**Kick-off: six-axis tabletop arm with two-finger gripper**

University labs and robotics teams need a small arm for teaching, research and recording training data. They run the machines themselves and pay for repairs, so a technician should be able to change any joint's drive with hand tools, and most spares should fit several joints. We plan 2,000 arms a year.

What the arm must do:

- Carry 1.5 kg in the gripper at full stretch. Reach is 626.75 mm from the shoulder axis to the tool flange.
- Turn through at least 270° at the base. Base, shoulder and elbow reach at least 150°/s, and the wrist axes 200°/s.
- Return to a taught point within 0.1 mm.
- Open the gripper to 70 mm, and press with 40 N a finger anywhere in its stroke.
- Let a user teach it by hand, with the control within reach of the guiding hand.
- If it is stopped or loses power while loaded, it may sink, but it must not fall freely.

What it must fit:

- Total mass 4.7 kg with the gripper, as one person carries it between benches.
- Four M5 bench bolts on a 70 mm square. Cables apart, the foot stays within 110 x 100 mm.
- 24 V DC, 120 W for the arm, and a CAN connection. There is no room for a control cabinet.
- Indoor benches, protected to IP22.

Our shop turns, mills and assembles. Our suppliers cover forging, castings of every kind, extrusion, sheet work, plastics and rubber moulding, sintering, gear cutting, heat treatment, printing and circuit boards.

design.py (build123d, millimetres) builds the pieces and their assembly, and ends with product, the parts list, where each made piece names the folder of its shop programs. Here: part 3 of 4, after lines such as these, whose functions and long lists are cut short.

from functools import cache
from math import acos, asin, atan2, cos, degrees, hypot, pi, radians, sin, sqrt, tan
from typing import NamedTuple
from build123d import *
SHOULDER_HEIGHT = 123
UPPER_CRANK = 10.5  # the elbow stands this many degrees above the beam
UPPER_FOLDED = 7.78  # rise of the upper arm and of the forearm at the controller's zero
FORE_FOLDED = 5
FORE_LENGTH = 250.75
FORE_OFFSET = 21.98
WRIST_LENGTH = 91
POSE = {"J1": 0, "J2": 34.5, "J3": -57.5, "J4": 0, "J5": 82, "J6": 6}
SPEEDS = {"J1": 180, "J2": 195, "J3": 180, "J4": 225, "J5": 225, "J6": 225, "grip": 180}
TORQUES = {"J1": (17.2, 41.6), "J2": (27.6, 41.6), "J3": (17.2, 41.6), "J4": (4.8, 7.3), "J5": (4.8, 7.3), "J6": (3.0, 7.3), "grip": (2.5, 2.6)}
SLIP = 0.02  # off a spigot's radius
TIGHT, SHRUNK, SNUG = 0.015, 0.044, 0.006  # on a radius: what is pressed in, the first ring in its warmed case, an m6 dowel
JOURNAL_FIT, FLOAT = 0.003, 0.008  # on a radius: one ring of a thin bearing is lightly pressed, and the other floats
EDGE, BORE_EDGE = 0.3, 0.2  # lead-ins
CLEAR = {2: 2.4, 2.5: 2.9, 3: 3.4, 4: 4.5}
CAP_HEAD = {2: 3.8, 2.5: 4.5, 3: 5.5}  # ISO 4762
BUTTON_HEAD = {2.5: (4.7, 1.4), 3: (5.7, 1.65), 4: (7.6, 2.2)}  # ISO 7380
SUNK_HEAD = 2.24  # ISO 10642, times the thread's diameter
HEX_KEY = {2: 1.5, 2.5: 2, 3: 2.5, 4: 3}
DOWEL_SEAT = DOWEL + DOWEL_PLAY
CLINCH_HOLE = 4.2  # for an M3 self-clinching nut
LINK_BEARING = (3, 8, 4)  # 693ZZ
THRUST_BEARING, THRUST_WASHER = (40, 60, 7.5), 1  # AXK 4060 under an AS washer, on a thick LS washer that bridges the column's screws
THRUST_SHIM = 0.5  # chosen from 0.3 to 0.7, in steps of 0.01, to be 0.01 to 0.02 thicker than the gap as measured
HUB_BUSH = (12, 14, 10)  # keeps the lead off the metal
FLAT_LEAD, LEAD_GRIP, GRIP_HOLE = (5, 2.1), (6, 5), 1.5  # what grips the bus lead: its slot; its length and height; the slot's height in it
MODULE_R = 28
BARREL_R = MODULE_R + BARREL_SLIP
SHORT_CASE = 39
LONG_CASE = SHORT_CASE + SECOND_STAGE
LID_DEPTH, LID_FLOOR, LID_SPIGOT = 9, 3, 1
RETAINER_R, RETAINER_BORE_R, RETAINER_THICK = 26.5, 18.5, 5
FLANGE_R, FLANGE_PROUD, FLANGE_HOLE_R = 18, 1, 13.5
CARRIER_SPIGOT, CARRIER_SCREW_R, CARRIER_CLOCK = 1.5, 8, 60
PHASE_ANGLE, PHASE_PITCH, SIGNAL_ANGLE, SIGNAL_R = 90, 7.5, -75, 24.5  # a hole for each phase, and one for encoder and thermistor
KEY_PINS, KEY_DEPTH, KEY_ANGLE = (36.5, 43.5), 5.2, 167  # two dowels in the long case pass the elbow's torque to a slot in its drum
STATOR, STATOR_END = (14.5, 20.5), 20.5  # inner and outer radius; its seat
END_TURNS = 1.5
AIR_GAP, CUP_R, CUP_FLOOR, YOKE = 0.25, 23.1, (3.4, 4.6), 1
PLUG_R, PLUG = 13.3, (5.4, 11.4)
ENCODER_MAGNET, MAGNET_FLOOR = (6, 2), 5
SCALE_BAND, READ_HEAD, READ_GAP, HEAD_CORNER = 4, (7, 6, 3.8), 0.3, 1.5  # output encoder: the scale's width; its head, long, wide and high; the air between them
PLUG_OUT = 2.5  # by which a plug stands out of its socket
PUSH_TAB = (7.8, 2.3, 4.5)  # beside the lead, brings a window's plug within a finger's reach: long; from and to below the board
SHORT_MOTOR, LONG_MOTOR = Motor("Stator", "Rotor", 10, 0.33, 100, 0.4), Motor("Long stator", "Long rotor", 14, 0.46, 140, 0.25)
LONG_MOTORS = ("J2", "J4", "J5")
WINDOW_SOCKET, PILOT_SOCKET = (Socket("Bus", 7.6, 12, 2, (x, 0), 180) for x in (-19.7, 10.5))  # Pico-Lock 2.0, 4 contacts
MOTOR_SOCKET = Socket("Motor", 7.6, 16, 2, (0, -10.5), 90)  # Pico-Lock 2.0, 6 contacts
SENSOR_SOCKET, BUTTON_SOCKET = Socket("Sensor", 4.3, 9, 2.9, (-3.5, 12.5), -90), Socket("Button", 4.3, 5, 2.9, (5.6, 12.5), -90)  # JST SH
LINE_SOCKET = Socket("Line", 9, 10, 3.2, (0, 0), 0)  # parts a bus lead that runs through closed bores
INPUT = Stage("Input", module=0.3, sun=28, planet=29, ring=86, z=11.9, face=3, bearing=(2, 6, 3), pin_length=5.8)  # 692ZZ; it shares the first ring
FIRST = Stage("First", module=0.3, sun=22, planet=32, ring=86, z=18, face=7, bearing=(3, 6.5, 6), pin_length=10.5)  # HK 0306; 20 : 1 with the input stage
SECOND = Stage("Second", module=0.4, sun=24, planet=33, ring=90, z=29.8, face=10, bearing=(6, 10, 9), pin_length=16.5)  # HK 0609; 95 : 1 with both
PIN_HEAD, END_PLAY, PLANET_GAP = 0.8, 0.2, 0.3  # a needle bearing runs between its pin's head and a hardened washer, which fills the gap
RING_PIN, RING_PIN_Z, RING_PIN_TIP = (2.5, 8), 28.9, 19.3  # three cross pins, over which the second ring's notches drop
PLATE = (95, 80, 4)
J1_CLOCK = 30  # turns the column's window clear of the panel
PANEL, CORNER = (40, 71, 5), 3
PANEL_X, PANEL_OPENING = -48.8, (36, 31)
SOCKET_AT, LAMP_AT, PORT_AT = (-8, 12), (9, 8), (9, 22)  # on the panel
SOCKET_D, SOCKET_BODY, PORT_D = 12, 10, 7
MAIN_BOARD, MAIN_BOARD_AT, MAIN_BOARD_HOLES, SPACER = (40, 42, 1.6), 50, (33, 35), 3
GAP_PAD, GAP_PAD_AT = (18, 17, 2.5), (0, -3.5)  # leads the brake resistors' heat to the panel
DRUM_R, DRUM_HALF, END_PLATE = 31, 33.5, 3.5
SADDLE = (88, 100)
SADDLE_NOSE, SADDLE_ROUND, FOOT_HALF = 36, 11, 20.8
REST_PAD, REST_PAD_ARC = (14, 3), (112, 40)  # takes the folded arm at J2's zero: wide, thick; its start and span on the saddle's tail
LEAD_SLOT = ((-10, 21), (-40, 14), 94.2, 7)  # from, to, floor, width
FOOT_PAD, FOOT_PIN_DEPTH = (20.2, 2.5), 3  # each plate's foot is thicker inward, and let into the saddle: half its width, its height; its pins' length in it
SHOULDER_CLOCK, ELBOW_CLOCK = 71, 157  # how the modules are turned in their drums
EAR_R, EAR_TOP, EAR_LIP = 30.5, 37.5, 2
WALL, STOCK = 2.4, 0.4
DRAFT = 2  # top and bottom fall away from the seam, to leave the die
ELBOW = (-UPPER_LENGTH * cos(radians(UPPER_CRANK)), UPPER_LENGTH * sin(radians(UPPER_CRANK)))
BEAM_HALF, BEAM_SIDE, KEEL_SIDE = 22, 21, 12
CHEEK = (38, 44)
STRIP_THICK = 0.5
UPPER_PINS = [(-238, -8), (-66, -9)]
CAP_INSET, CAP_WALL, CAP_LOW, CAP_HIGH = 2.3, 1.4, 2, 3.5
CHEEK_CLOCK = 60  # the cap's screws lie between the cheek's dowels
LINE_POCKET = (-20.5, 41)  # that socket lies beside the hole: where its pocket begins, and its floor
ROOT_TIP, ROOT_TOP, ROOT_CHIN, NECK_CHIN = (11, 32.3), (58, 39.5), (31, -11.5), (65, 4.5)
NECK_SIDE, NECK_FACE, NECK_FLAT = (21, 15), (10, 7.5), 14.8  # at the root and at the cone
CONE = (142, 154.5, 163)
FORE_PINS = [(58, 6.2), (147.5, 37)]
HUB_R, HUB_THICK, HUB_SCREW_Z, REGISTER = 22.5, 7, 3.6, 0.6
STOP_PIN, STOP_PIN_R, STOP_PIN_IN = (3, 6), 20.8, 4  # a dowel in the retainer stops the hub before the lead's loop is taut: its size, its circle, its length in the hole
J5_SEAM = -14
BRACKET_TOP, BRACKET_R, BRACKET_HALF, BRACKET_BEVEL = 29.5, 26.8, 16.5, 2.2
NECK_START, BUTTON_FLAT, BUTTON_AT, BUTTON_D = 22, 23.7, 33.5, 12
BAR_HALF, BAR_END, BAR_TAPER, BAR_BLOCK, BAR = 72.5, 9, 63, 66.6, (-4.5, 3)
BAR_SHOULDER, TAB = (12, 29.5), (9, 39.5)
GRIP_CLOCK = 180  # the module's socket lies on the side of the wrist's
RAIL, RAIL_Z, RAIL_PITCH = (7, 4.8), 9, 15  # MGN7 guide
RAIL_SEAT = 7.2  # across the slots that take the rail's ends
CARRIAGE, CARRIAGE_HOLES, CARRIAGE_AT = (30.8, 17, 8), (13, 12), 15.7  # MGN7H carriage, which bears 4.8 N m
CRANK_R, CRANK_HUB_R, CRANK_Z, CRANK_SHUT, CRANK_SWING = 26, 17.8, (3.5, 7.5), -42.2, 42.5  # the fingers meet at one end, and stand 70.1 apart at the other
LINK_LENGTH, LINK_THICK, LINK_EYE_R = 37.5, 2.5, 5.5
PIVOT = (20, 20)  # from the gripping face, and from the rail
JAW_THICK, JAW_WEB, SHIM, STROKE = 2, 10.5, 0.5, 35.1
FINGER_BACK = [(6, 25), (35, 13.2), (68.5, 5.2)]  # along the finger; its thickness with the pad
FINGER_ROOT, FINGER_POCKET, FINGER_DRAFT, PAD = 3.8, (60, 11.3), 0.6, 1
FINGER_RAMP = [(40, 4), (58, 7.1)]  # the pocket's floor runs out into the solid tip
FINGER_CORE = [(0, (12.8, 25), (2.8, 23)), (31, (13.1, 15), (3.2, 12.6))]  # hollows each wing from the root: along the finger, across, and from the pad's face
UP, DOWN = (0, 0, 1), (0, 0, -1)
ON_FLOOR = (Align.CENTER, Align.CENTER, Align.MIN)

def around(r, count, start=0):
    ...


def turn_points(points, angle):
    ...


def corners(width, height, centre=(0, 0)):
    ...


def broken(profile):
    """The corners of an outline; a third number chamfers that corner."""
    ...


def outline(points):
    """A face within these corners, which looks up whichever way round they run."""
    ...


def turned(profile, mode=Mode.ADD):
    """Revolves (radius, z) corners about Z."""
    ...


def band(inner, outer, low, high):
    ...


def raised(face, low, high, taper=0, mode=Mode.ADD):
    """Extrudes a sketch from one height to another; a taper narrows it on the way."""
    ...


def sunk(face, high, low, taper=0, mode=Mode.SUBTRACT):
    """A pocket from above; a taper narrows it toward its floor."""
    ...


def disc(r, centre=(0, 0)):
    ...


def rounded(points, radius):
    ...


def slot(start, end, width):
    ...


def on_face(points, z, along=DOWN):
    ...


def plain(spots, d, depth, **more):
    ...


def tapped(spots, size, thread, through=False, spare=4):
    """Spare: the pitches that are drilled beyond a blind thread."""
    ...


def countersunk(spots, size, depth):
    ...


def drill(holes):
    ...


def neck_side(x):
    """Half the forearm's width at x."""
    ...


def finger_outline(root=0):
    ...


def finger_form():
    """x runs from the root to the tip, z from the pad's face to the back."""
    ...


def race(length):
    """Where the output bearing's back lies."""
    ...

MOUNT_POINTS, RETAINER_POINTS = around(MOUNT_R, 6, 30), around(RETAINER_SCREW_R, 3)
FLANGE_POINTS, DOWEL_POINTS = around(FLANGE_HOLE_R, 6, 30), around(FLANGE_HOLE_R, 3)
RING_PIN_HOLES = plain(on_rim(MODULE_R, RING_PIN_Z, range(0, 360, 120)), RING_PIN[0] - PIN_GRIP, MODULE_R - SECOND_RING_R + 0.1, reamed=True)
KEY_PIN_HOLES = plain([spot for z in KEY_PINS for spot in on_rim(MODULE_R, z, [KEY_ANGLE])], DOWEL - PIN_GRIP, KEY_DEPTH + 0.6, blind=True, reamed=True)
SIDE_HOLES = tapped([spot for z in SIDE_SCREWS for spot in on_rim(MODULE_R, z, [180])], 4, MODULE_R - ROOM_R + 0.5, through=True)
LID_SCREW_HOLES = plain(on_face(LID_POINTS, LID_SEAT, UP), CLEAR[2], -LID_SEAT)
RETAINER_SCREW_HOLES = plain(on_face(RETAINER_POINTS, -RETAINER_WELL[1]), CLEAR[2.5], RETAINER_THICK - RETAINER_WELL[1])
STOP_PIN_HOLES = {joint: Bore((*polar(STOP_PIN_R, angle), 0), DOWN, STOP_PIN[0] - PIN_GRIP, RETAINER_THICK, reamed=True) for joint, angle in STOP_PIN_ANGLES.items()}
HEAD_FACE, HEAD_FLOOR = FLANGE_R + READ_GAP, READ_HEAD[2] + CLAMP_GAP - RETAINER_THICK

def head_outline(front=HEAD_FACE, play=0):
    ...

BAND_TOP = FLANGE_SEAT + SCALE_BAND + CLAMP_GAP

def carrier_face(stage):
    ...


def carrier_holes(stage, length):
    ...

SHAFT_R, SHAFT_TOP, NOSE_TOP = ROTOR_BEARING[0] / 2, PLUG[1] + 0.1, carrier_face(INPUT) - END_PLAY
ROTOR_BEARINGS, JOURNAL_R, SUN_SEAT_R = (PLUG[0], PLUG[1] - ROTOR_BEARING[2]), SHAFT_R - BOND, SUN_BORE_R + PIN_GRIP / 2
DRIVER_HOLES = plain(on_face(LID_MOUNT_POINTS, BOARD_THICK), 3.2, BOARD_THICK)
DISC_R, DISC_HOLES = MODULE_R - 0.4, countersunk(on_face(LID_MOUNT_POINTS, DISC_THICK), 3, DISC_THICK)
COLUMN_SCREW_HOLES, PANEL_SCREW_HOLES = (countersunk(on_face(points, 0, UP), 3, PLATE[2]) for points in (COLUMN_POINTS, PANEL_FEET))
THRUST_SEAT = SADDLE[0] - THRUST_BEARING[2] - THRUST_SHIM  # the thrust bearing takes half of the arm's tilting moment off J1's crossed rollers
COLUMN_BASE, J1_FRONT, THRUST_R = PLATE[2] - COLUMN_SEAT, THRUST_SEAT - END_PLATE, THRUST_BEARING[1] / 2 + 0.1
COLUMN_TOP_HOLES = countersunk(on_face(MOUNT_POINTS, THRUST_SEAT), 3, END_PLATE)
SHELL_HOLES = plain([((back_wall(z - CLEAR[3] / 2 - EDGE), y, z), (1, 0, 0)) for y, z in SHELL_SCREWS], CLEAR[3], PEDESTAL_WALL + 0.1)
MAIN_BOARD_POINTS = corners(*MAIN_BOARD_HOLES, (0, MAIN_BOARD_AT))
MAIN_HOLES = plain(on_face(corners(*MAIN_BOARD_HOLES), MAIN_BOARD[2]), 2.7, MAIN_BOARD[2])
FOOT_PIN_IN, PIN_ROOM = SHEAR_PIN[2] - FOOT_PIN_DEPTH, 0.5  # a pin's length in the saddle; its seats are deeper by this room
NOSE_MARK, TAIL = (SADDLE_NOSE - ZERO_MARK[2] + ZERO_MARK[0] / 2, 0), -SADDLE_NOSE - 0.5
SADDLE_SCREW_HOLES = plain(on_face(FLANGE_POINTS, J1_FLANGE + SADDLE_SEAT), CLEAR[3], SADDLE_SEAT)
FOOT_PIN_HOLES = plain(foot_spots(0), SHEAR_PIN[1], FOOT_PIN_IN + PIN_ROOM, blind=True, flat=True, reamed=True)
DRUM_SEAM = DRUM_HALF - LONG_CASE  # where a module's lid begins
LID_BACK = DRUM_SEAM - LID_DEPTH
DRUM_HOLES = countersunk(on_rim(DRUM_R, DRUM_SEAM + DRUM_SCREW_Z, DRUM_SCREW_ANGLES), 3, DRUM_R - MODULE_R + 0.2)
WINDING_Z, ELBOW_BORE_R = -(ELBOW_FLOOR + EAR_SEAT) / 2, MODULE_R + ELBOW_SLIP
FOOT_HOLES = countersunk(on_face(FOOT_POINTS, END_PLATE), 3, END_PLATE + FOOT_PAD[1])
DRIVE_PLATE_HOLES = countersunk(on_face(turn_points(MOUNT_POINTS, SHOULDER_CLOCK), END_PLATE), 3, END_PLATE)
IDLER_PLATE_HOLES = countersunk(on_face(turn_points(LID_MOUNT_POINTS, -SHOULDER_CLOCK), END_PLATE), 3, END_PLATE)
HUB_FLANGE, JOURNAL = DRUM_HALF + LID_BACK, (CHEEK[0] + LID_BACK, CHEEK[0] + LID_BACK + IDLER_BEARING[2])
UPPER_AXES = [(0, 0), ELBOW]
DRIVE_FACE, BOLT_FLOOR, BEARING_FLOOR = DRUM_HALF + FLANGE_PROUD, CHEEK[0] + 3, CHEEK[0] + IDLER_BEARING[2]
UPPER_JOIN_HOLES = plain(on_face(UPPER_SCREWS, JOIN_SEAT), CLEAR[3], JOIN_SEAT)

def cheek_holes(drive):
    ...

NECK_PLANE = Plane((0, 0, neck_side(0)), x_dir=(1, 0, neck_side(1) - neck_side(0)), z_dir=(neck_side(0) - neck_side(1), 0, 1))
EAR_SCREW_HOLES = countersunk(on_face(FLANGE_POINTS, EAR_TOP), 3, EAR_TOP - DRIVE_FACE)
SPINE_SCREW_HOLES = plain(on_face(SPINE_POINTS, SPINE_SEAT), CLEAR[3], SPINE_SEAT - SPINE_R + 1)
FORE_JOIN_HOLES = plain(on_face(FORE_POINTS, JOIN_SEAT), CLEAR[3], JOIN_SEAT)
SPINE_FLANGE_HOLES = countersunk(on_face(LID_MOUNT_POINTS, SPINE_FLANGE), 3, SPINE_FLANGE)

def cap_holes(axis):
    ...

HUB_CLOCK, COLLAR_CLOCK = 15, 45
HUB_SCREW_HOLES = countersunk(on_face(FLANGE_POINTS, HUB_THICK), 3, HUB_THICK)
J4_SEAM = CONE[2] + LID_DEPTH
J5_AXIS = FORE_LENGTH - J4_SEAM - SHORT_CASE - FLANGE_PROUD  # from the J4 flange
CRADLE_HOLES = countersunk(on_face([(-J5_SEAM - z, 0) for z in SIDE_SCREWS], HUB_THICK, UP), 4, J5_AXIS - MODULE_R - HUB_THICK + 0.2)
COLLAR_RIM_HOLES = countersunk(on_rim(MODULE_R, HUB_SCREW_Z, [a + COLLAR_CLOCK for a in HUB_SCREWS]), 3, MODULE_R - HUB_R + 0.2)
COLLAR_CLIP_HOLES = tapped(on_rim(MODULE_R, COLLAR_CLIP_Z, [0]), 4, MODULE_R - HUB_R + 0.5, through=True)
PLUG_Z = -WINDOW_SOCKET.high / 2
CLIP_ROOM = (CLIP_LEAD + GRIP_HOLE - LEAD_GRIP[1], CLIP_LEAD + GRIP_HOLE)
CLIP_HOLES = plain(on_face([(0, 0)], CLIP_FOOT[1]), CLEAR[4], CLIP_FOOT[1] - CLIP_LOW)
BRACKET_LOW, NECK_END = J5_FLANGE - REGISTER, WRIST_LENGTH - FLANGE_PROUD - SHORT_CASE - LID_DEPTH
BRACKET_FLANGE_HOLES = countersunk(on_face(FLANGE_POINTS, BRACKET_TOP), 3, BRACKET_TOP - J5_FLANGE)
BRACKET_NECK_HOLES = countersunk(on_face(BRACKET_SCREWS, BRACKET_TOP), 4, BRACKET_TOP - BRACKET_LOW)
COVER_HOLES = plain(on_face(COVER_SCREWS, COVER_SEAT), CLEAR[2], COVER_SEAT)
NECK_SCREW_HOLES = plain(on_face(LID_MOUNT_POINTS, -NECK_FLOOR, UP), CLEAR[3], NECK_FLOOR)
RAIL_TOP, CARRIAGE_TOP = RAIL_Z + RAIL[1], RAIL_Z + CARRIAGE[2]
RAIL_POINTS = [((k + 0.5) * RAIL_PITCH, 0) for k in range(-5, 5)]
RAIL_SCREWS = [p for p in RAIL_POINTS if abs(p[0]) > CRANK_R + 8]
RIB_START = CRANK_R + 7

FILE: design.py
BAR_SCREW_HOLES = countersunk(on_face(turn_points(MOUNT_POINTS, GRIP_CLOCK), BAR[1]), 3, BAR[1])
BAR_HOLES = BAR_SCREW_HOLES + tapped(on_face(RAIL_SCREWS, RAIL_Z), 2, 6.5) + tapped(on_face([(way * 5, TAB[1] - 4) for way in (-1, 1)], BAR[1]), 2.5, BAR[1] - BAR[0], through=True)


@cache
def bar_outline():
    right = [(BAR_SHOULDER[0], -BAR_SHOULDER[1]), (BAR_TAPER, -BAR_END), (BAR_HALF, -BAR_END), (BAR_HALF, BAR_END), (BAR_TAPER, BAR_END), (TAB[0] + 2, BAR_SHOULDER[1]), TAB]
    face = outline(right + [(-x, y) for x, y in right[::-1]])
    face = face.fillet_2d(5.5, [v for v in face.vertices() if abs(v.X) < BAR_HALF - 1 and v.Y < TAB[1] - 1])
    return face.fillet_2d(2.5, face.vertices().group_by(Axis.Y)[-1])


@cache
def bar_deck():
    """The room for crank and links, which leaves the end blocks and a rib under each end of the rail."""
    with BuildSketch() as deck:
        Rectangle(2 * BAR_BLOCK, 100)
        with Locations(*[(way * (RIB_START + 20), 0) for way in (-1, 1)]):
            Rectangle(40, RAIL[0], mode=Mode.SUBTRACT)
        fillet([v for v in deck.vertices() if abs(v.Y) < RAIL[0] and abs(v.X) > BAR_BLOCK - 1], 4.2)
    return deck.face()


def make_crossbar():
    with BuildPart() as bar:
        raised(bar_outline(), BAR[0], RAIL_TOP)
        sunk(bar_deck(), RAIL_TOP, BAR[1])
        with Locations((0, 0, RAIL_Z)):
            Box(2 * BAR_BLOCK, 100, RAIL[1], align=ON_FLOOR, mode=Mode.SUBTRACT)
            Box(2 * BAR_HALF, RAIL_SEAT, RAIL[1], align=ON_FLOOR, mode=Mode.SUBTRACT)  # seat of an MGN7 rail
        raised(disc(BARREL_R), BAR[0], 0, mode=Mode.SUBTRACT)
        raised(disc(RETAINER_BORE_R), 0, BAR[1], mode=Mode.SUBTRACT)
        drill(BAR_HOLES)
    return bar.part


CRANK_PINS = [(0, way * CRANK_R) for way in (1, -1)]
CRANK_SCREW_HOLES = countersunk(on_face(FLANGE_POINTS, CRANK_Z[1]), 3, CRANK_Z[1] - FLANGE_PROUD)
CRANK_HOLES = CRANK_SCREW_HOLES + plain(on_face(DOWEL_POINTS[:1], CRANK_Z[1]), DOWEL_SEAT, CRANK_Z[1] - FLANGE_PROUD, reamed=True) + tapped(on_face(CRANK_PINS, CRANK_Z[1]), 3, CRANK_Z[1] - CRANK_Z[0], through=True)


@cache
def crank_outline():
    with BuildSketch() as crank:
        Circle(CRANK_HUB_R)
        SlotCenterToCenter(2 * CRANK_R, 9, rotation=90)
        fillet([v for v in crank.vertices() if abs(hypot(v.X, v.Y) - CRANK_HUB_R) < 1e-3 and abs(v.Y) > 1], 4.5)
    return crank.face()


def make_crank():
    with BuildPart() as crank:
        raised(crank_outline(), *CRANK_Z)
        raised(disc(CRANK_HUB_R), FLANGE_PROUD, CRANK_Z[0])
        drill(CRANK_HOLES)
    return crank.part


LINK_HOLES = plain(on_face([(0, 0), (LINK_LENGTH, 0)], LINK_THICK), LINK_BEARING[1] + 0.02, LINK_THICK, reamed=True)


def link_outline():
    return slot((0, 0), (LINK_LENGTH, 0), 2 * LINK_EYE_R)


def make_link():
    with BuildPart() as link:
        raised(link_outline(), 0, LINK_THICK)
        drill(LINK_HOLES)
    return link.part


CARRIAGE_POINTS = corners(*CARRIAGE_HOLES, (CARRIAGE_AT, 0))
JAW_X, JAW_Y, JAW_LEG = (4.5, FINGER_BACK[0][1]), (-CARRIAGE[1] / 2, PIVOT[1] + 5), 10
JAW_HOLES = plain(on_face(CARRIAGE_POINTS, CARRIAGE_TOP + JAW_THICK), CLEAR[2], JAW_THICK) + plain(on_face([PIVOT], CRANK_Z[1]), CLINCH_HOLE, JAW_THICK)


def make_jaw():
    """A Z of sheet, from the carriage down to the link."""
    t, foot = JAW_THICK, CRANK_Z[1]
    with BuildPart() as jaw:
        with BuildSketch(Plane.YZ.offset(JAW_X[0])):
            add(outline([(JAW_Y[0], CARRIAGE_TOP), (JAW_WEB, CARRIAGE_TOP), (JAW_WEB, foot - t), (JAW_Y[1], foot - t), (JAW_Y[1], foot), (JAW_WEB + t, foot), (JAW_WEB + t, CARRIAGE_TOP + t), (JAW_Y[0], CARRIAGE_TOP + t)]))
            for corner, radius in (((JAW_WEB, CARRIAGE_TOP), t), ((JAW_WEB + t, CARRIAGE_TOP + t), 2 * t), ((JAW_WEB + t, foot), t), ((JAW_WEB, foot - t), 2 * t)):
                fillet(vertices().sort_by_distance(corner)[0], radius)
        extrude(amount=JAW_X[1] - JAW_X[0])
        with Locations((JAW_X[1] - JAW_LEG, JAW_WEB - t, 0)):
            Box(30, 30, 30, align=(Align.MAX, Align.MIN, Align.MIN), mode=Mode.SUBTRACT)
        drill(JAW_HOLES)
    return jaw.part


FINGER_HOLES = plain([((FINGER_ROOT + (FINGER_BACK[0][1] - x) * tan(radians(FINGER_DRAFT)), y, x), (-1, 0, 0)) for x, y in CARRIAGE_POINTS], CLEAR[2], FINGER_ROOT + 0.5)


@cache
def finger_hull():
    (start, floor), (end, out) = FINGER_RAMP
    edge = [(FINGER_ROOT, FINGER_POCKET[1]), (start, FINGER_POCKET[1]), (FINGER_POCKET[0], FINGER_POCKET[1] - 2.5)]
    with BuildPart() as pocket:
        sunk(rounded(edge + [(x, -y) for x, y in edge[::-1]], 2.5), FINGER_BACK[0][1], floor, FINGER_DRAFT, Mode.ADD)
        split(bisect_by=Plane((start, 0, floor), z_dir=(floor - out, 0, end - start)))
    with BuildPart() as hull:
        add(finger_form())
        add(pocket.part, mode=Mode.SUBTRACT)
    return hull.part


@cache
def finger_cores():
    with BuildPart() as cores:
        loft([Plane.YZ.offset(x) * rounded(band(*across, *high), 0.6) for x, across, high in FINGER_CORE], ruled=True)
        mirror(about=Plane.XZ)
    return cores.part


def make_finger():
    """Closed behind all of its pad."""
    with BuildPart() as finger:
        add(finger_hull())
        add(finger_cores(), mode=Mode.SUBTRACT)
        drill(FINGER_HOLES)
    return finger.part


def make_finger_pad():
    with BuildPart() as pad:
        raised(finger_outline(), 0, PAD)
    return pad.part


# ================================================================ Bought parts
def hex_socket(across, top, depth):
    sunk(outline(around(across / sqrt(3), 6)), top, top - depth)


def shank(size, length):
    return [(0, -length), (size / 2, -length, size / 10)]


def cap_screw(size, length):
    with BuildPart() as screw:
        turned([*shank(size, length), (size / 2, 0), (CAP_HEAD[size] / 2, 0), (CAP_HEAD[size] / 2, size, size / 12), (0, size)])
        hex_socket(HEX_KEY[size], size, 0.55 * size)
    return screw.part


def sunk_screw(size, length):
    head = SUNK_HEAD * size / 2
    with BuildPart() as screw:
        turned([*shank(size, length), (size / 2, size / 2 - head), (head, 0), (0, 0)])
        hex_socket(HEX_KEY[size] - 0.5, 0, 0.44 * size)
    return screw.part


def button_screw(size, length):
    across, high = BUTTON_HEAD[size]
    with BuildPart() as screw:
        turned([*shank(size, length), (size / 2, 0), (across / 2, 0), (across / 2, 0.2 * high), (0.38 * across, 0.68 * high), (0.23 * across, high), (0, high)])
        hex_socket(HEX_KEY[size] - 0.5, high, 0.6 * high)
    return screw.part


def set_screw(size, length):
    with BuildPart() as screw:
        turned([*shank(size, length), (size / 2, 0), (0, 0)])
        hex_socket(size / 2, 0, 1.5)
    return screw.part


def turned_part(profile):
    with BuildPart() as part:
        turned(profile)
    return part.part


def dowel(d, length):
    return turned_part([(0, 0), (d / 2, 0, d / 10), (d / 2, length, d / 10), (0, length)])


def sleeve(bore, outside, length):
    return turned_part(band(bore / 2, outside / 2, 0, length))


def bush(bore, outside, length):
    return turned_part([(bore / 2, 0, 0.6), (outside / 2 - SLIP, 0, 0.2), (outside / 2 - SLIP, length), (bore / 2, length, 0.8)])


def inner_ring(bore, outside, width):
    shoulder = bore / 2 + (outside - bore) / 6
    return turned_part([(bore / 2, 0, BORE_EDGE), (shoulder, 0), (shoulder, width), (bore / 2, width, BORE_EDGE)])


def outer_ring(bore, outside, width):
    """With the rolling elements and their shields, which lie back from the faces."""
    third = (outside - bore) / 6
    low, high = bore / 2 + third + 0.03, outside / 2 - third
    return turned_part([(low, 0.3), (high, 0.3), (high, 0), (outside / 2, 0, BORE_EDGE), (outside / 2, width, BORE_EDGE), (high, width), (high, width - 0.3), (low, width - 0.3)])


def thrust_cage():
    """With its lower washer."""
    bore, outside, top = THRUST_BEARING[0] / 2, THRUST_BEARING[1] / 2, THRUST_BEARING[2] - THRUST_WASHER
    return turned_part([(bore, 0), (outside, 0), (outside, top - 0.4), (outside - 1.5, top - 0.4), (outside - 1.5, top), (bore + 1.5, top), (bore + 1.5, top - 0.4), (bore, top - 0.4)])


def needle_bearing(stage):
    bore, outside, width = stage.bearing
    return turned_part([(bore / 2 + FLOAT, 0), (outside / 2, 0, BORE_EDGE), (outside / 2, width, BORE_EDGE), (bore / 2 + FLOAT, width)])


def planet_washer(stage):
    return sleeve(stage.bearing[0] + 0.05, 2 * stage.bearing[0], PLANET_GAP)


def encoder_head():
    with BuildPart() as head:
        raised(head_outline(), HEAD_FLOOR - READ_HEAD[2], HEAD_FLOOR)
    return head.part


def stator(motor):
    (inner, outer), low, high = STATOR, STATOR_END - motor.stack, STATOR_END
    with BuildPart() as core:
        turned(band(inner, outer, low, high))
        with PolarLocations(outer, 18), Locations((0, 0, low)):
            Box(1, 1.6, high - low, align=ON_FLOOR, mode=Mode.SUBTRACT)
        turned([(inner + 2.1, low - END_TURNS, 0.5), (outer - 0.7, low - END_TURNS, 0.5), (outer - 0.7, high + END_TURNS, 0.5), (inner + 2.1, high + END_TURNS, 0.5)])
    return core.part


def rotor_bell(motor):
    hub = SHAFT_R + 0.6
    with BuildPart() as bell:
        turned([(SHAFT_R, CUP_FLOOR[0]), (CUP_R, CUP_FLOOR[0], 0.5), (CUP_R, STATOR_END), (CUP_R - YOKE, STATOR_END), (CUP_R - YOKE, CUP_FLOOR[1]), (hub, CUP_FLOOR[1]), (hub, PLUG[0]), (SHAFT_R, PLUG[0])])
        turned(band(STATOR[1] + AIR_GAP, CUP_R - YOKE, STATOR_END - motor.stack, STATOR_END))
        drill(plain(on_face(around(13, 6), CUP_FLOOR[1]), 9, CUP_FLOOR[1] - CUP_FLOOR[0]))
    return bell.part


def plug_depth(socket):
    return 0.55 * socket.long


def plug_body(socket):
    """One bevelled edge keys it."""
    half, low, high = socket.wide / 2 - 0.75, 0.3 - socket.high, -0.3
    with BuildPart() as plug:
        extrude(Plane.YZ.offset(-PLUG_OUT) * outline(broken([(-half, low, 0.6), (half, low), (half, high), (-half, high)])), PLUG_OUT + plug_depth(socket))
    return plug.part


def window_plug():
    long, top, low = PUSH_TAB
    half = WINDOW_SOCKET.wide / 2 - 0.75
    with BuildPart() as plug:
        add(plug_body(WINDOW_SOCKET))
        raised(outline(band(-PLUG_OUT, -EDGE, -half, half)), -top, PLUG_Z)
        raised(outline(band(-long, -EDGE, -half, half)), -low, -top)
    return plug.part


def socket_body(socket):
    """Its mouth looks along -X."""
    mouth = plug_body(socket)
    with BuildPart() as body:
        Box(socket.long, socket.wide, socket.high, align=(Align.MIN, Align.CENTER, Align.MAX))
        add(mouth, mode=Mode.SUBTRACT)
    return body.part


def gap_pad():
    with BuildPart() as pad:
        Box(*GAP_PAD, align=ON_FLOOR)
    return pad.part


def rest_pad():
    """As it lies on the saddle's round tail."""
    with BuildPart() as pad:
        revolve(Plane.XZ * outline(band(SADDLE_ROUND, SADDLE_ROUND + REST_PAD[1], -REST_PAD[0] / 2, REST_PAD[0] / 2)), Axis.Z, REST_PAD_ARC[1])
    return pad.part


def panel_socket():
    r = SOCKET_D / 2
    return turned_part([(0, -SOCKET_BODY), (r, -SOCKET_BODY, 0.5), (r, 0), (r + 1.5, 0), (r + 1.5, 2.5, 0.5), (r - 1.5, 2.5), (r - 1.5, -5), (0, -5)])


def socket_nut():
    with BuildPart() as nut:
        raised(outline(around((SOCKET_D + 3) / sqrt(3), 6)), 0, 2.5)
        sunk(disc(SOCKET_D / 2), 2.5, 0)
    return nut.part


def grommet(hole, wall):
    r = hole / 2 + 0.04
    with BuildPart() as relief:
        turned([(0, -1.2), (r + 1.2, -1.2, 0.4), (r + 1.2, 0), (r, 0), (r, wall), (r + 1.2, wall), (r + 1.2, wall + 1.2, 0.4), (0, wall + 1.2)])
        with BuildSketch():
            SlotOverall(*FLAT_LEAD)
        extrude(amount=2 * wall, both=True, mode=Mode.SUBTRACT)
    return relief.part


def lead_grip():
    with BuildPart() as grip:
        Box(LEAD_GRIP[0], LEAD_SLOT[3], LEAD_GRIP[1], align=ON_FLOOR)
        with BuildSketch(Plane.YZ), Locations((0, GRIP_HOLE)):
            SlotOverall(*FLAT_LEAD)
        extrude(amount=LEAD_GRIP[0], both=True, mode=Mode.SUBTRACT)
    return grip.part


def clinch_nut():
    return turned_part([(1.5, -0.9), (CLINCH_HOLE / 2, -0.9), (CLINCH_HOLE / 2, 0), (3.15, 0), (3.15, 1.5), (1.5, 1.5)])


def lamp():
    with BuildPart() as led:
        turned([(0, 0), (1.9, 0), (1.9, 1), (1.5, 1), (1.5, 5.16, 1), (0, 5.16)])
        with Locations((-1.25, 0, -4), (1.25, 0, -4)):
            Box(0.5, 0.5, 4, align=ON_FLOOR)
    return led.part


def teach_button():
    r = BUTTON_D / 2 + TIGHT
    return turned_part([(0, -12), (r, -12, 0.5), (r, 0), (r + 1, 0), (r + 1, 1.6, 0.8), (r - 1, 1.6), (r - 1, 1.2), (r - 1.6, 1.2), (r - 1.6, 2.4, 0.5), (0, 2.4)])


def rail_section(play=0):
    half, high = RAIL[0] / 2 + play, RAIL[1] + play
    right = [(half, 0), (half, 2.2 + play), (half - 0.7, 2.9), (half - 0.7, 3.3), (half, 4 - play), (half, high)]
    return Plane.YZ * outline(right + [(-y, z) for y, z in right[::-1]])


RAIL_HOLES = plain(on_face(RAIL_POINTS, RAIL[1] - 2.3), CLEAR[2], RAIL[1] - 2.3)
CARRIAGE_THREADS = plain(on_face(corners(*CARRIAGE_HOLES), CARRIAGE[2]), 2, 2.5)


def rail():
    with BuildPart() as guide:
        extrude(rail_section(), BAR_HALF, both=True)
        drill(plain(on_face(RAIL_POINTS, RAIL[1]), 4.2, 2.3) + RAIL_HOLES)
    return guide.part


def carriage():
    with BuildPart() as block:
        with Locations((0, 0, 1.5)):
            Box(*CARRIAGE[:2], CARRIAGE[2] - 1.5, align=ON_FLOOR)
        extrude(rail_section(SLIP), CARRIAGE[0], both=True, mode=Mode.SUBTRACT)
        drill([h._replace(depth=h.depth + 0.5) for h in CARRIAGE_THREADS])
    return block.part


# ================================================================ Where the links stand
ALONG = Rot(0, 90, 0)  # turns a piece's z along its link
FLIP = Rot(180, 0, 0)
SHOULDER = Pos(0, 0, SHOULDER_HEIGHT) * Location(Plane.XZ)
UPPER = SHOULDER * Rot(0, 0, UPPER_CRANK - UPPER_FOLDED - POSE["J2"])
FORE = UPPER * Pos(*ELBOW) * Rot(0, 0, UPPER_FOLDED - UPPER_CRANK + FORE_FOLDED - POSE["J3"])
WRIST = FORE * Pos(FORE_LENGTH, FORE_OFFSET)
HAND = WRIST * Rot(0, 0, -POSE["J5"])
TOOL = HAND * Pos(WRIST_LENGTH, 0) * ALONG * Rot(0, 0, POSE["J6"])
GRIP = TOOL * Pos(0, 0, HUB_THICK + LID_DEPTH - LID_FLOOR + SHORT_CASE)


# ================================================================ Copies, bodies and the order in which they go together
HERE = Location()
PLACES, BODIES, JOINS, JOINTS, COUPLES, DRIVES, CABLES = {}, {"base": []}, [], [], [], [], []


def point(frame, at=(0, 0, 0)):
    return [round(c, 4) for c in (frame * Pos(at)).position]


def heading(frame, way=UP):
    return [round(c, 6) for c in (frame * Pos(way)).position - frame.position]


def join(kind, copies, *others):
    JOINS.extend([copy, other, kind] for copy in copies for other in others)


class Bench:
    """Steps of assembly; places and directions are given in one frame."""

    def __init__(self, frame, body, name=None):
        self.frame, self.body, self.name, self.steps = frame, body, name, []

    def copy(self, piece, place=HERE, body=None):
        PLACES.setdefault(piece, []).append(self.frame * place)
        name = f"{piece}-{len(PLACES[piece])}"
        BODIES.setdefault(body or self.body, []).append(name)
        return name

    def step(self, copies, way, travel, **more):
        self.steps.append({"put": copies, "from": heading(self.frame, way), "travel": travel, **more} if self.steps else {"put": copies})
        return copies

    def put(self, piece, *places, way=UP, travel=60, body=None):
        return self.step([self.copy(piece, place, body) for place in places or [HERE]], way, travel)

    def bearing(self, kind, place, inner, outer, way=UP, travel=40, bonded=None):
        """Inner and outer: the body of each ring, and the copy that it is pressed or bonded on."""
        rings = [self.copy(f"{kind} {ring} ring", place, body) for ring, (body, _) in (("inner", inner), ("outer", outer))]
        for name, ring, (_, seat) in zip(("inner", "outer"), rings, (inner, outer)):
            join("glue" if name == bonded else "press", [ring], *seat)
        return self.step(rings, way, travel)

    def screws(self, piece, holes, place=HERE, travel=25, body=None, sunk_by=0, **more):
        by_way = {}
        for hole in holes:
            by_way.setdefault(tuple(heading(place * hole.place)), []).append(self.copy(piece, place * hole.place * Pos(0, 0, -sunk_by), body))
        return [copy for way, copies in by_way.items() for copy in self.step(copies, way, travel, **more)]

    def fit(self, group, way=UP, travel=70):
        self.steps.append({"group": group.name, "steps": group.steps})
        first = len(self.steps) == 1
        self.steps.append({"put": [f"@{group.name}"]} if first else {"put": [f"@{group.name}"], "from": heading(self.frame, way), "travel": travel})

    def round_corner(self, *moves):
        """The last step comes in by these moves, given from its place outward."""
        self.steps[-1] = {"put": self.steps[-1]["put"], "path": [heading(self.frame, move) for move in moves]}


def hinge(name, on, moves, frame, way=UP, **more):
    JOINTS.append({"name": name, "type": "hinge", "on": on, "moves": moves, "at": point(frame), "axis": heading(frame, way), **more})


def spots(points, z):
    return [Pos(x, y, z) for x, y in points]


# ---------------------------------------------------------------- Drive modules
class Module(NamedTuple):
    """Turn: how far the output stands turned in the case. Sense: its turn for one of the joint."""

    joint: str
    seam: Location
    length: float
    case: str
    output: str
    turn: float
    sense: int

    @property
    def face(self):
        return self.seam * Pos(0, 0, self.length + FLANGE_PROUD) * Rot(0, 0, self.turn)

    @property
    def motor(self):
        return LONG_MOTOR if self.joint in LONG_MOTORS else SHORT_MOTOR


def angle_between(case, output):
    x, y, _ = heading(case.inverse() * output, (1, 0, 0))
    return degrees(atan2(y, x))


def module_between(joint, seam, length, case, output, face, sense):
    return Module(joint, seam, length, case, output, angle_between(seam, face), sense)


COLLAR = WRIST * Pos(-J5_AXIS, 0) * ALONG
SHOULDER_DRUM, ELBOW_DRUM = SHOULDER * Rot(0, 0, SHOULDER_CLOCK), UPPER * Pos(*ELBOW) * Rot(0, 0, ELBOW_CLOCK)
COLUMN = Rot(0, 0, J1_CLOCK)
J1 = module_between("J1", COLUMN * Pos(0, 0, J1_FRONT - LONG_CASE), LONG_CASE, "base", "shoulder", HERE, 1)
J2 = module_between("J2", SHOULDER_DRUM * Pos(0, 0, DRUM_SEAM), LONG_CASE, "shoulder", "upper arm", UPPER * Rot(0, 0, CHEEK_CLOCK), -1)
J3 = module_between("J3", ELBOW_DRUM * Pos(0, 0, DRUM_SEAM), LONG_CASE, "upper arm", "forearm", FORE, -1)
J4 = module_between("J4", FORE * Pos(J4_SEAM, FORE_OFFSET) * ALONG * Rot(0, 0, 180), SHORT_CASE, "forearm", "wrist", COLLAR * Rot(0, 0, COLLAR_CLOCK - HUB_CLOCK), 1)
J5 = module_between("J5", WRIST * Pos(0, 0, J5_SEAM), SHORT_CASE, "wrist", "hand", HAND, -1)
J6 = module_between("J6", HAND * Pos(NECK_END + LID_DEPTH, 0) * ALONG * Rot(0, 0, 180), SHORT_CASE, "hand", "gripper", TOOL * Rot(0, 0, -HUB_CLOCK), 1)
J7 = module_between("grip", GRIP * Pos(0, 0, -SHORT_CASE) * Rot(0, 0, GRIP_CLOCK), SHORT_CASE, "gripper", "crank", GRIP, -1)


def add_planets(bench, module, stage, carrier, turn):
    """Each planet takes its bearing and is stacked on its pin, which is then pressed into the carrier; an input pin is pressed in before its planet comes."""
    planets, size, cup = [], "Long " * (stage is SECOND), stage.face - stage.bearing[2]
    for k, angle in enumerate(turn + 120 * k for k in range(3)):
        place = Pos(*polar(stage.orbit, angle), stage.z) * Rot(0, 0, angle * (1 - stage.ring / stage.planet))
        body = f"{module.joint} {stage.name.lower()} planet {k + 1}"
        stack = Bench(module.seam * place, bench.body, f"{body} set")
        planet = stack.put(f"{stage.name} planet", body=body)
        if stage is INPUT:
            pin = bench.put("Input pin", bench.frame.inverse() * stack.frame, way=DOWN, travel=10)
            stack.bearing("Planet bearing", HERE, (bench.body, pin), (body, planet), UP, 10)
        else:
            join("press", stack.put(f"{size}needle bearing".capitalize(), Pos(0, 0, cup), travel=15, body=body), *planet)
            pin = stack.put(f"{size}planet pin".capitalize(), Pos(0, 0, cup - END_PLAY), way=DOWN, travel=20)
            stack.put(f"{size}planet washer".capitalize(), Pos(0, 0, stage.face), travel=12)
        join("press", pin, carrier)
        bench.fit(stack, DOWN, 20)
        hinge(body, bench.body, body, stack.frame)
        planets.append((body, *planet))
    return planets


def add_floating_set(bench, module, name, stage, driven, turn):
    """A carrier with its planets, and the sun of the next stage bonded in its spline. Gives its body, the planets and the sun."""
    body = f"{module.joint} {name.lower()}"
    floating = Bench(module.seam, body, f"{body} set")
    hinge(body, module.case, body, module.seam)
    carrier = floating.put(name, Rot(0, 0, turn))
    sun = floating.put(f"{driven.name} sun", Pos(0, 0, carrier_face(stage)) * Rot(0, 0, turn), travel=15)
    join("glue", sun, *carrier)
    planets = add_planets(floating, module, stage, carrier[0], turn)
    bench.fit(floating, UP, module.length)
    return body, planets, sun


SOCKETS = {}


def plug_in(bench, module, socket, piece=None, by_pilot=False):
    """Pushes a lead's plug home: straight, or down through the lid's pilot and then along the board."""
    place = bench.frame.inverse() * module.seam * socket.place
    join("press", bench.put(piece or f"{socket.kind} plug", place, way=heading(place, (-1, 0, 0)), travel=18 if socket is WINDOW_SOCKET else plug_depth(socket) + 0.5, body=module.case), SOCKETS[module.joint, socket])
    if by_pilot:
        bench.round_corner(heading(place, (-plug_depth(socket) - 2.5, 0, 0)), heading(place, (0, 0, -20)))

def couple(bench, frame, name, wall):
    """Joins the two halves of a bus lead, and sticks their socket on a wall."""
    pair = Bench(frame * LINE_SOCKET.place, bench.body, name)
    socket = pair.put("Line socket")
    join("press", pair.put("Line plug", way=(-1, 0, 0), travel=8), *socket)
    join("glue", socket, *wall)
    bench.fit(pair, heading(bench.frame.inverse() * frame, DOWN), 8)


def gear_up(stage, planets, ring, sun, sun_joint, carrier_joint, sense):
    for body, planet in planets:
        COUPLES.append({"follows": body, "drive": carrier_joint, "ratio": -sense * stage.ring / stage.planet, "between": [planet, *ring], "planet": True})
    COUPLES.append({"follows": sun_joint, "drive": carrier_joint, "ratio": sense * stage.ratio, "between": [*sun, planets[0][1]], "planet": True})


def sun_turn(stage, carrier_turn):
    return carrier_turn * stage.ratio + 180 / stage.sun * (1 - stage.planet % 2)


FLANGE_DOWELS = {"J1": ("Dowel 4x8", 3, 4), "J2": ("Dowel 4x8", 3, 4), "J3": ("Dowel 4x6", 3, 3.3)}  # the piece, how many, how deep
SINGLE_DOWEL = ("Dowel 4x8", 1, 4)


def build_module(m, lid="Lid"):
    """Motor, reducer, output bearing, encoders and driver in their case. Gives the bench."""
    long, rotor = m.length == LONG_CASE, f"{m.joint} rotor"
    last_turn = m.turn + CARRIER_CLOCK
    first_turn = sun_turn(SECOND, last_turn) if long else last_turn
    input_turn = sun_turn(FIRST, first_turn)
    bench = Bench(m.seam, m.case, f"{m.joint} module")
    case = bench.put("Long case" if long else "Short case")
    ring = bench.put("First ring", way=DOWN, travel=30)
    plug = bench.put("Bearing plug", way=DOWN, travel=20)
    coils = bench.put(m.motor.stator, way=DOWN, travel=25)
    join("press", ring, *case, *plug)  # the ring is shrunk into the bare, warmed case, and the plug is pressed
    join("glue", coils, *ring)

    spindle = Bench(m.seam, rotor, f"{m.joint} rotor set")
    shaft = spindle.put("Rotor shaft")
    magnet = spindle.put("Encoder magnet", Pos(0, 0, MAGNET_FLOOR - ENCODER_MAGNET[1]), way=DOWN, travel=8)
    bell = spindle.put(m.motor.rotor, travel=25)
    join("glue", magnet + bell, *shaft)
    for z, way in zip(ROTOR_BEARINGS, (DOWN, UP)):
        bench.bearing("Rotor bearing", Pos(0, 0, z), (rotor, shaft), (m.case, plug), way, m.length, "inner")
    bench.fit(spindle, DOWN, 30)
    input_sun = bench.put("Input sun", Pos(0, 0, SHAFT_TOP) * Rot(0, 0, sun_turn(INPUT, input_turn)), travel=m.length, body=rotor)
    join("press", input_sun, *shaft)
    hinge(rotor, m.case, rotor, m.seam)

    inlet, inputs, sun = add_floating_set(bench, m, "Input carrier", INPUT, FIRST, input_turn)
    if long:
        middle, first, second_sun = add_floating_set(bench, m, "Middle carrier", FIRST, SECOND, first_turn)
        join("press", bench.screws("Dowel 2.5x8", RING_PIN_HOLES, travel=15, sunk_by=MODULE_R - RING_PIN_TIP), *case)
        second_ring = bench.put("Second ring", travel=35)
        join("glue", second_ring, *case)
    out, turned_out = Bench(m.seam, m.output, f"{m.joint} output set"), Rot(0, 0, last_turn)
    carrier = out.put("Long carrier" if long else "Short carrier", turned_out)
    out.bearing("Output bearing", Pos(0, 0, race(m.length)), (m.output, []), (m.case, []), UP, 12)
    scaled = Bench(m.face, m.output, f"{m.joint} flange set")
    flange = scaled.put("Output flange")
    pin, count, deep = FLANGE_DOWELS.get(m.joint, SINGLE_DOWEL)
    join("press", scaled.put(pin, *spots(DOWEL_POINTS[:count], -deep), travel=12), *flange)  # while the bare flange lies on the anvil
    join("glue", scaled.put("Encoder scale", Pos(0, 0, BAND_TOP - SCALE_BAND), way=DOWN, travel=15), *flange)
    out.fit(scaled, UP, 20)
    out.screws("Sunk screw M3x10", carrier_holes(SECOND if long else FIRST, m.length)[:3], turned_out)
    if long:
        second = add_planets(out, m, SECOND, carrier[0], last_turn)
        gear_up(SECOND, second, second_ring, second_sun, middle, m.joint, m.sense)
        gear_up(FIRST, first, ring, sun, inlet, middle, 1)
    else:
        first = add_planets(out, m, FIRST, carrier[0], last_turn)
        gear_up(FIRST, first, ring, sun, inlet, m.joint, m.sense)
    gear_up(INPUT, inputs, ring, input_sun, rotor, inlet, 1)
    bench.fit(out, UP, 35)

    front = Bench(m.seam * Pos(0, 0, m.length), m.case, f"{m.joint} retainer set")
    retainer = front.put("Retainer")
    if m.joint in STOP_PIN_HOLES:
        join("press", front.put("Dowel 3x6", *spots([STOP_PIN_HOLES[m.joint].at[:2]], -STOP_PIN_IN), travel=12), *retainer)
    join("glue", front.put("Encoder head", Rot(0, 0, SIGNAL_ANGLE), way=DOWN, travel=10), *retainer)
    bench.fit(front, UP, 15)
    bench.screws("Cap screw M2.5x8", RETAINER_SCREW_HOLES, Pos(0, 0, m.length))

    driver = Bench(m.seam, m.case, f"{m.joint} driver")
    board = driver.put("Driver board")
    for socket in (WINDOW_SOCKET, PILOT_SOCKET, MOTOR_SOCKET, SENSOR_SOCKET, BUTTON_SOCKET):
        (SOCKETS[m.joint, socket],) = driver.put(f"{socket.kind} socket", socket.place, way=DOWN, travel=10)
        join("solder", [SOCKETS[m.joint, socket]], *board)
    for socket in (MOTOR_SOCKET, SENSOR_SOCKET, *[WINDOW_SOCKET] * (m is J5)):  # J5's window will face its collar
        plug_in(driver, m, socket)
    rear = Bench(m.seam, m.case, f"{m.joint} lid set")
    rear.put(lid)
    rear.fit(driver, UP, 15)
    rear.screws("Button screw M3x5", DRIVER_HOLES)
    bench.fit(rear, DOWN, 15)
    bench.screws("Cap screw M2x12", LID_SCREW_HOLES)
    if m in (J4, J6, J7):
        bench.screws("Plug screw M4x4", SIDE_HOLES[1:], travel=10, sunk_by=0.2)
    if m not in (J1, J5):
        plug_in(bench, m, PILOT_SOCKET, "End plug" if m is J7 else None, by_pilot=True)

    rated, peak = TORQUES[m.joint]
    DRIVES.append({"joint": m.joint, "by": coils + bell, "rated": rated, "peak": peak, "speed": SPEEDS[m.joint], "brake": False})
    return bench


NEAR, FAR, OUT = UP, DOWN, (1, 0, 0)  # in a link's frame
robot = Bench(HERE, "base")

# ---------------------------------------------------------------- Base
robot.put("Base plate")
post = Bench(COLUMN, "base", "column set")
post.put("Column")
post.fit(build_module(J1), DOWN, 90)
post.screws("Sunk screw M3x14", COLUMN_TOP_HOLES)
robot.fit(post, UP, 20)
robot.screws("Sunk screw M3x10", COLUMN_SCREW_HOLES)

PANEL_AT = Location(Plane((PANEL_X, 0, PLATE[2]), x_dir=(0, 1, 0), z_dir=(1, 0, 0)))
MAIN_AT = Pos(0, MAIN_BOARD_AT, PANEL[2] + SPACER)
electrics = Bench(PANEL_AT, "base", "panel set")
panel = electrics.put("Panel")
electrics.put("Panel socket", Pos(*SOCKET_AT) * FLIP, way=DOWN, travel=20)
electrics.put("Socket nut", Pos(*SOCKET_AT, PANEL[2]), travel=12)
join("press", electrics.put("Grommet", Pos(*PORT_AT), way=DOWN, travel=12), *panel)
join("glue", electrics.put("Status lamp", Pos(*LAMP_AT, PANEL[2] + 1) * FLIP, travel=12), *panel)
join("glue", electrics.put("Gap pad", Pos(*GAP_PAD_AT) * Pos(0, MAIN_BOARD_AT, PANEL[2]), travel=10), *panel)
electrics.put("Board spacer", *spots(MAIN_BOARD_POINTS, PANEL[2]), travel=10)
electrics.put("Main board", MAIN_AT, travel=10)
electrics.screws("Button screw M2.5x8", MAIN_HOLES, MAIN_AT)
robot.fit(electrics, (-1, 0, 0), 30)
robot.screws("Sunk screw M3x10", PANEL_SCREW_HOLES)
plug_in(robot, J1, WINDOW_SOCKET, "Window plug")
robot.put("Pedestal shell", Pos(0, 0, PLATE[2]), travel=100)
robot.screws("Button screw M3x6", SHELL_HOLES, Pos(0, 0, PLATE[2]))

# ---------------------------------------------------------------- Shoulder
robot.put("Thrust shim", Pos(0, 0, THRUST_SEAT), travel=12)
robot.step([robot.copy("Thrust cage", Pos(0, 0, THRUST_SEAT + THRUST_SHIM)), robot.copy("Thrust washer", Pos(0, 0, SADDLE[0] - THRUST_WASHER), "shoulder")], UP, 12)
robot.body = "shoulder"
pinned = Bench(HERE, "shoulder", "saddle set")
saddle = pinned.put("Saddle")
join("press", pinned.screws("Shear pin", FOOT_PIN_HOLES, travel=10, sunk_by=FOOT_PIN_IN), *saddle)
robot.fit(pinned, UP, 15)
robot.screws("Cap screw M3x10", SADDLE_SCREW_HOLES)
SLOT_WAY = Vector(LEAD_SLOT[0]) - Vector(LEAD_SLOT[1])
LEAD_GRIP_AT = Location(Plane(Vector(*LEAD_SLOT[1], LEAD_SLOT[2]) + SLOT_WAY / 2, x_dir=SLOT_WAY, z_dir=UP))
join("glue", robot.put("Lead grip", LEAD_GRIP_AT, travel=12), *saddle)
REST_PAD_AT = Pos(TAIL + SADDLE_ROUND, 0, SADDLE[1] - SADDLE_ROUND) * Location(Plane.XZ) * Rot(0, 0, REST_PAD_ARC[0])
join("glue", robot.put("Rest pad", REST_PAD_AT, travel=12), *saddle)


def build_drum(frame, clock, module, piece):
    bench, turn = Bench(frame, module.case, f"{module.joint} drum set"), Rot(0, 0, clock)
    shell = bench.put(piece, turn)
    unit = build_module(module)
    if module is J3:
        join("press", unit.screws("Dowel 4x8", KEY_PIN_HOLES, travel=12, sunk_by=KEY_DEPTH), *unit.steps[0]["put"])
    bench.fit(unit, NEAR, 75)
    bench.screws("Sunk screw M3x6", DRUM_HOLES, turn, 12)
    plug_in(bench, module, WINDOW_SOCKET, "Window plug")
    return bench, shell


drum, _ = build_drum(SHOULDER, SHOULDER_CLOCK, J2, "Shoulder drum")
HUB_AT = Rot(0, 0, SHOULDER_CLOCK) * Pos(0, 0, LID_BACK) * FLIP
shoulder_hub = drum.put("Idler hub", HUB_AT, way=FAR, travel=20)
join("glue", drum.put("Hub bush", HUB_AT * Pos(0, 0, JOURNAL[1] - HUB_BUSH[2]), way=FAR, travel=20), *shoulder_hub)
DRIVE_PLATE_AT, IDLER_PLATE_AT = Pos(0, 0, DRUM_HALF), Rot(0, 180, 0) * Pos(0, 0, DRUM_HALF)
drum.put("Drive plate", DRIVE_PLATE_AT, travel=12)
drum.screws("Sunk screw M3x14", DRIVE_PLATE_HOLES, DRIVE_PLATE_AT)
robot.frame = SHOULDER
robot.fit(drum)
robot.round_corner((0, 0, FOOT_PIN_DEPTH + 1), (0, 30, 0))
robot.put("Idler plate", IDLER_PLATE_AT, way=FAR, travel=15)
robot.screws("Sunk screw M3x14", IDLER_PLATE_HOLES, IDLER_PLATE_AT)
for plate_at in (DRIVE_PLATE_AT, IDLER_PLATE_AT):
    robot.screws("Sunk screw M3x16", FOOT_HOLES, plate_at)
robot.bearing("Idler bearing", Pos(0, 0, -BEARING_FLOOR), ("shoulder", shoulder_hub), ("upper arm", []), FAR, 15)


# ---------------------------------------------------------------- Forearm
def across(holes):
    """The same holes in an idler half."""
    return [h._replace(at=(*h.at[:2], -h.at[2]), along=UP) for h in holes]


def add_drive_half(bench, piece, points, travel):
    """Its dowels are pressed in first, while it lies on its back in a nest."""
    pinned = Bench(bench.frame, bench.body, f"{piece.lower()} set")
    half = pinned.put(piece)
    join("press", pinned.put("Dowel 3x8", *spots(points, -4), way=FAR, travel=12), *half)
    bench.fit(pinned, NEAR, travel)
    return half


SPINE_AT = Pos(CONE[2], FORE_OFFSET) * ALONG * Rot(180, 0, 0)
barrel = Bench(FORE * SPINE_AT, "forearm", "J4 barrel")
barrel.fit(build_module(J4))
barrel.put("Spine", travel=12)
barrel.screws("Sunk screw M3x8", SPINE_FLANGE_HOLES, travel=15)

forearm = Bench(FORE, "forearm", "forearm set")
drum, elbow_drum = build_drum(UPPER * Pos(*ELBOW), ELBOW_CLOCK, J3, "Elbow drum")
join("press", drum.put("Dowel 4x8", *spots(turn_points(DOWEL_POINTS, ELBOW_CLOCK), -EAR_TOP - 4), way=FAR, travel=12), *elbow_drum)
join("glue", drum.put("Lead grip", Rot(0, 0, ELBOW_CLOCK) * Pos(-FLANGE_HOLE_R, 0, WINDING_Z - GRIP_HOLE), way=FAR, travel=12), *elbow_drum)
forearm.fit(drum)
fore_drive = add_drive_half(forearm, "Forearm drive half", FORE_PINS, 50)
forearm.screws("Sunk screw M3x8", EAR_SCREW_HOLES)
join("glue", forearm.put("Elbow stub", travel=12), *fore_drive)  # with retaining compound, as a press would bear on J3; the flats of its collar face the screws
forearm.fit(barrel, FAR, 45)
forearm.screws("Button screw M3x8", SPINE_SCREW_HOLES)
ROOF_SLOPE = degrees(atan2(FORE_OFFSET + NECK_SIDE[1] - ROOT_TOP[1], CONE[0] + 6 - ROOT_TOP[0]))
FORE_LINE = FORE * Pos(*ROOT_TOP) * Rot(0, 0, ROOF_SLOPE) * Pos(0, -WALL) * Rot(DRAFT - 90, 0, 0) * Pos(12, -6)  # inside the neck's top wall
couple(forearm, FORE_LINE, "forearm coupling", fore_drive)
far_half = Bench(FORE, "forearm", "forearm idler set")
fore_idler = far_half.put("Forearm idler half")
far_half.bearing("Ear bearing", Pos(0, 0, END_PLAY - EAR_TOP), ("upper arm", []), ("forearm", fore_idler), NEAR, 45)
forearm.fit(far_half, FAR, 50)
forearm.screws("Button screw M3x8", across(SPINE_SCREW_HOLES))
forearm.screws("Cap screw M3x12", across(FORE_JOIN_HOLES), travel=35)
FAR_NECK = Location(Plane((0, 0, -neck_side(0)), x_dir=(1, 0, neck_side(0) - neck_side(1)), z_dir=(neck_side(1) - neck_side(0), 0, 1)))
join("glue", forearm.put("Forearm strip", NECK_PLANE.location * Pos(0, 0, -STRIP_THICK), travel=30), *fore_drive)
join("glue", forearm.put("Forearm strip", FAR_NECK, way=FAR, travel=30), *fore_idler)

# ---------------------------------------------------------------- Upper arm
robot.frame, robot.body = UPPER, "upper arm"
upper_drive = add_drive_half(robot, "Upper drive half", UPPER_PINS, 60)
robot.screws("Cap screw M3x12", cheek_holes(True))
robot.fit(forearm, FAR, 60)
upper_idler = robot.put("Upper idler half", way=FAR, travel=60)
robot.screws("Cap screw M3x12", across(UPPER_JOIN_HOLES), travel=35)
robot.screws("Cap screw M3x10", across(cheek_holes(False)))
robot.bearing("Idler bearing", Pos(*ELBOW, CHEEK[0]), ("forearm", []), ("upper arm", upper_drive), NEAR, 15, "outer")  # slid on the stub, and bonded with two-part epoxy
UPPER_LINE = UPPER * Pos(LINE_POCKET[0], 0, -LINE_POCKET[1])  # J2's half of the lead has come out through the bearing, and J3's through the hole
couple(robot, UPPER_LINE, "shoulder coupling", upper_idler)
for half, way, side in ((upper_drive, NEAR, HERE), (upper_idler, FAR, FLIP)):
    for axis, piece in zip(UPPER_AXES, ("Shoulder cap", "Drive elbow cap" if way == NEAR else "Idler elbow cap")):
        seat = Pos(*axis, way[2] * CHEEK[1])
        cap = robot.put(piece, seat if axis == ELBOW else seat * side, way=way, travel=15)
        robot.screws("Cap screw M2x5", cap_holes(axis) if way == NEAR else across(cap_holes(axis)), seat, 12)
        join("glue", robot.put("Cap disc", seat * side * Pos(0, 0, CAP_LOW), way=way, travel=10), *cap)
    join("glue", robot.put("Upper strip", Pos(0, 0, BEAM_SIDE - STRIP_THICK if way == NEAR else -BEAM_SIDE), way=way, travel=30), *half)


# ---------------------------------------------------------------- Wrist
def add_hub(module):
    robot.frame, robot.body = module.face, module.output
    robot.put("Hub", travel=12)
    robot.screws("Sunk screw M3x12", HUB_SCREW_HOLES)


def clip_at(frame, hole):
    """On a barrel's screw hole, with its grip toward the frame's -Z."""
    return frame * Location(Plane(hole.at, x_dir=UP, z_dir=-Vector(hole.along)))


def add_clip(frame, body):
    robot.frame, robot.body = frame, body
    held = Bench(frame, body, f"{body} clip")
    clip = held.put("Lead clip")
    join("press", held.put("Lead grip", Location(Plane((CLIP_ROOM[1], 0, LEAD_GRIP[0] / 2), x_dir=UP, z_dir=(-1, 0, 0))), way=DOWN, travel=10), *clip)
    robot.fit(held, UP, 12)
    robot.screws("Button screw M4x6", CLIP_HOLES, travel=12)


CLIPS = {m.case: clip_at(m.seam, SIDE_HOLES[0]) for m in (J4, J6, J7)} | {"wrist": clip_at(COLLAR, COLLAR_CLIP_HOLES[0]) * Rot(0, 0, 180)}
add_hub(J4)
holder = Bench(COLLAR, "wrist", "J5 holder")
holder.put("Collar")
holder.fit(build_module(J5), UP, 30)
holder.screws("Sunk screw M4x8", CRADLE_HOLES)
robot.frame = COLLAR
robot.fit(holder, UP, 20)
robot.screws("Sunk screw M3x10", COLLAR_RIM_HOLES)
plug_in(robot, J4, WINDOW_SOCKET, "Window plug")
add_clip(CLIPS["forearm"], "forearm")

robot.frame, robot.body = HAND, "hand"
robot.put("Bracket", travel=12)
robot.screws("Sunk screw M3x8", BRACKET_FLANGE_HOLES)
NECK_AT = HAND * Pos(NECK_END, 0) * ALONG
BUTTON = Location(Plane((0, BUTTON_FLAT, BUTTON_AT - NECK_END), z_dir=(0, 1, 0)))
barrel = Bench(NECK_AT, "hand", "J6 barrel")
barrel.fit(build_module(J6))
plug_in(barrel, J6, BUTTON_SOCKET, by_pilot=True)
throat = Bench(NECK_AT, "hand", "neck set")
neck = throat.put("Neck")
join("press", throat.put("Teach button", BUTTON, way=(0, 1, 0), travel=20), *neck)
join("glue", throat.put("Lead grip", Pos(MODULE_R - 5, 0, -LEAD_GRIP[1]), travel=12), *neck)
barrel.fit(throat, DOWN, 12)
barrel.screws("Cap screw M3x8", NECK_SCREW_HOLES, travel=35)
robot.fit(barrel, OUT, 40)
robot.screws("Sunk screw M4x10", BRACKET_NECK_HOLES)
robot.put("Wrist cover", Pos(0, 0, BRACKET_TOP), travel=12)
robot.screws("Cap screw M2x5", COVER_HOLES, Pos(0, 0, BRACKET_TOP))
plug_in(robot, J5, PILOT_SOCKET, by_pilot=True)  # threaded through the disc first
DISC_AT = J5.seam * Pos(0, 0, -LID_DEPTH) * FLIP
robot.frame, robot.body = DISC_AT, "wrist"
lid_disc = robot.put("Lid disc", travel=12)
robot.screws("Sunk screw M3x6", DISC_HOLES, travel=12)
join("press", robot.put("Disc grommet", Rot(0, 0, 90), travel=12), *lid_disc)
add_clip(CLIPS["wrist"], "wrist")

# ---------------------------------------------------------------- Gripper
add_hub(J6)
HALF_GAP = sqrt(LINK_LENGTH**2 - (CRANK_R - PIVOT[1]) ** 2) - PIVOT[0]
FINGER_AT = Location(Plane((0, 0, CARRIAGE_TOP + JAW_THICK), x_dir=UP, z_dir=(1, 0, 0)))
SIDES = {"first": HERE, "second": Rot(0, 0, 180)}
EYES = [(*CRANK_PINS[0], CRANK_Z[1]), (HALF_GAP + PIVOT[0], PIVOT[1], CRANK_Z[1])]
LOOPS = []
gripper = Bench(GRIP, "gripper", "gripper set")
gripper.fit(build_module(J7, "Gripper lid"))
gripper.put("Crossbar", travel=15)
gripper.screws("Sunk screw M3x14", BAR_SCREW_HOLES)
gripper.put("Crank", travel=20, body="crank")
gripper.screws("Sunk screw M3x12", CRANK_SCREW_HOLES, body="crank")
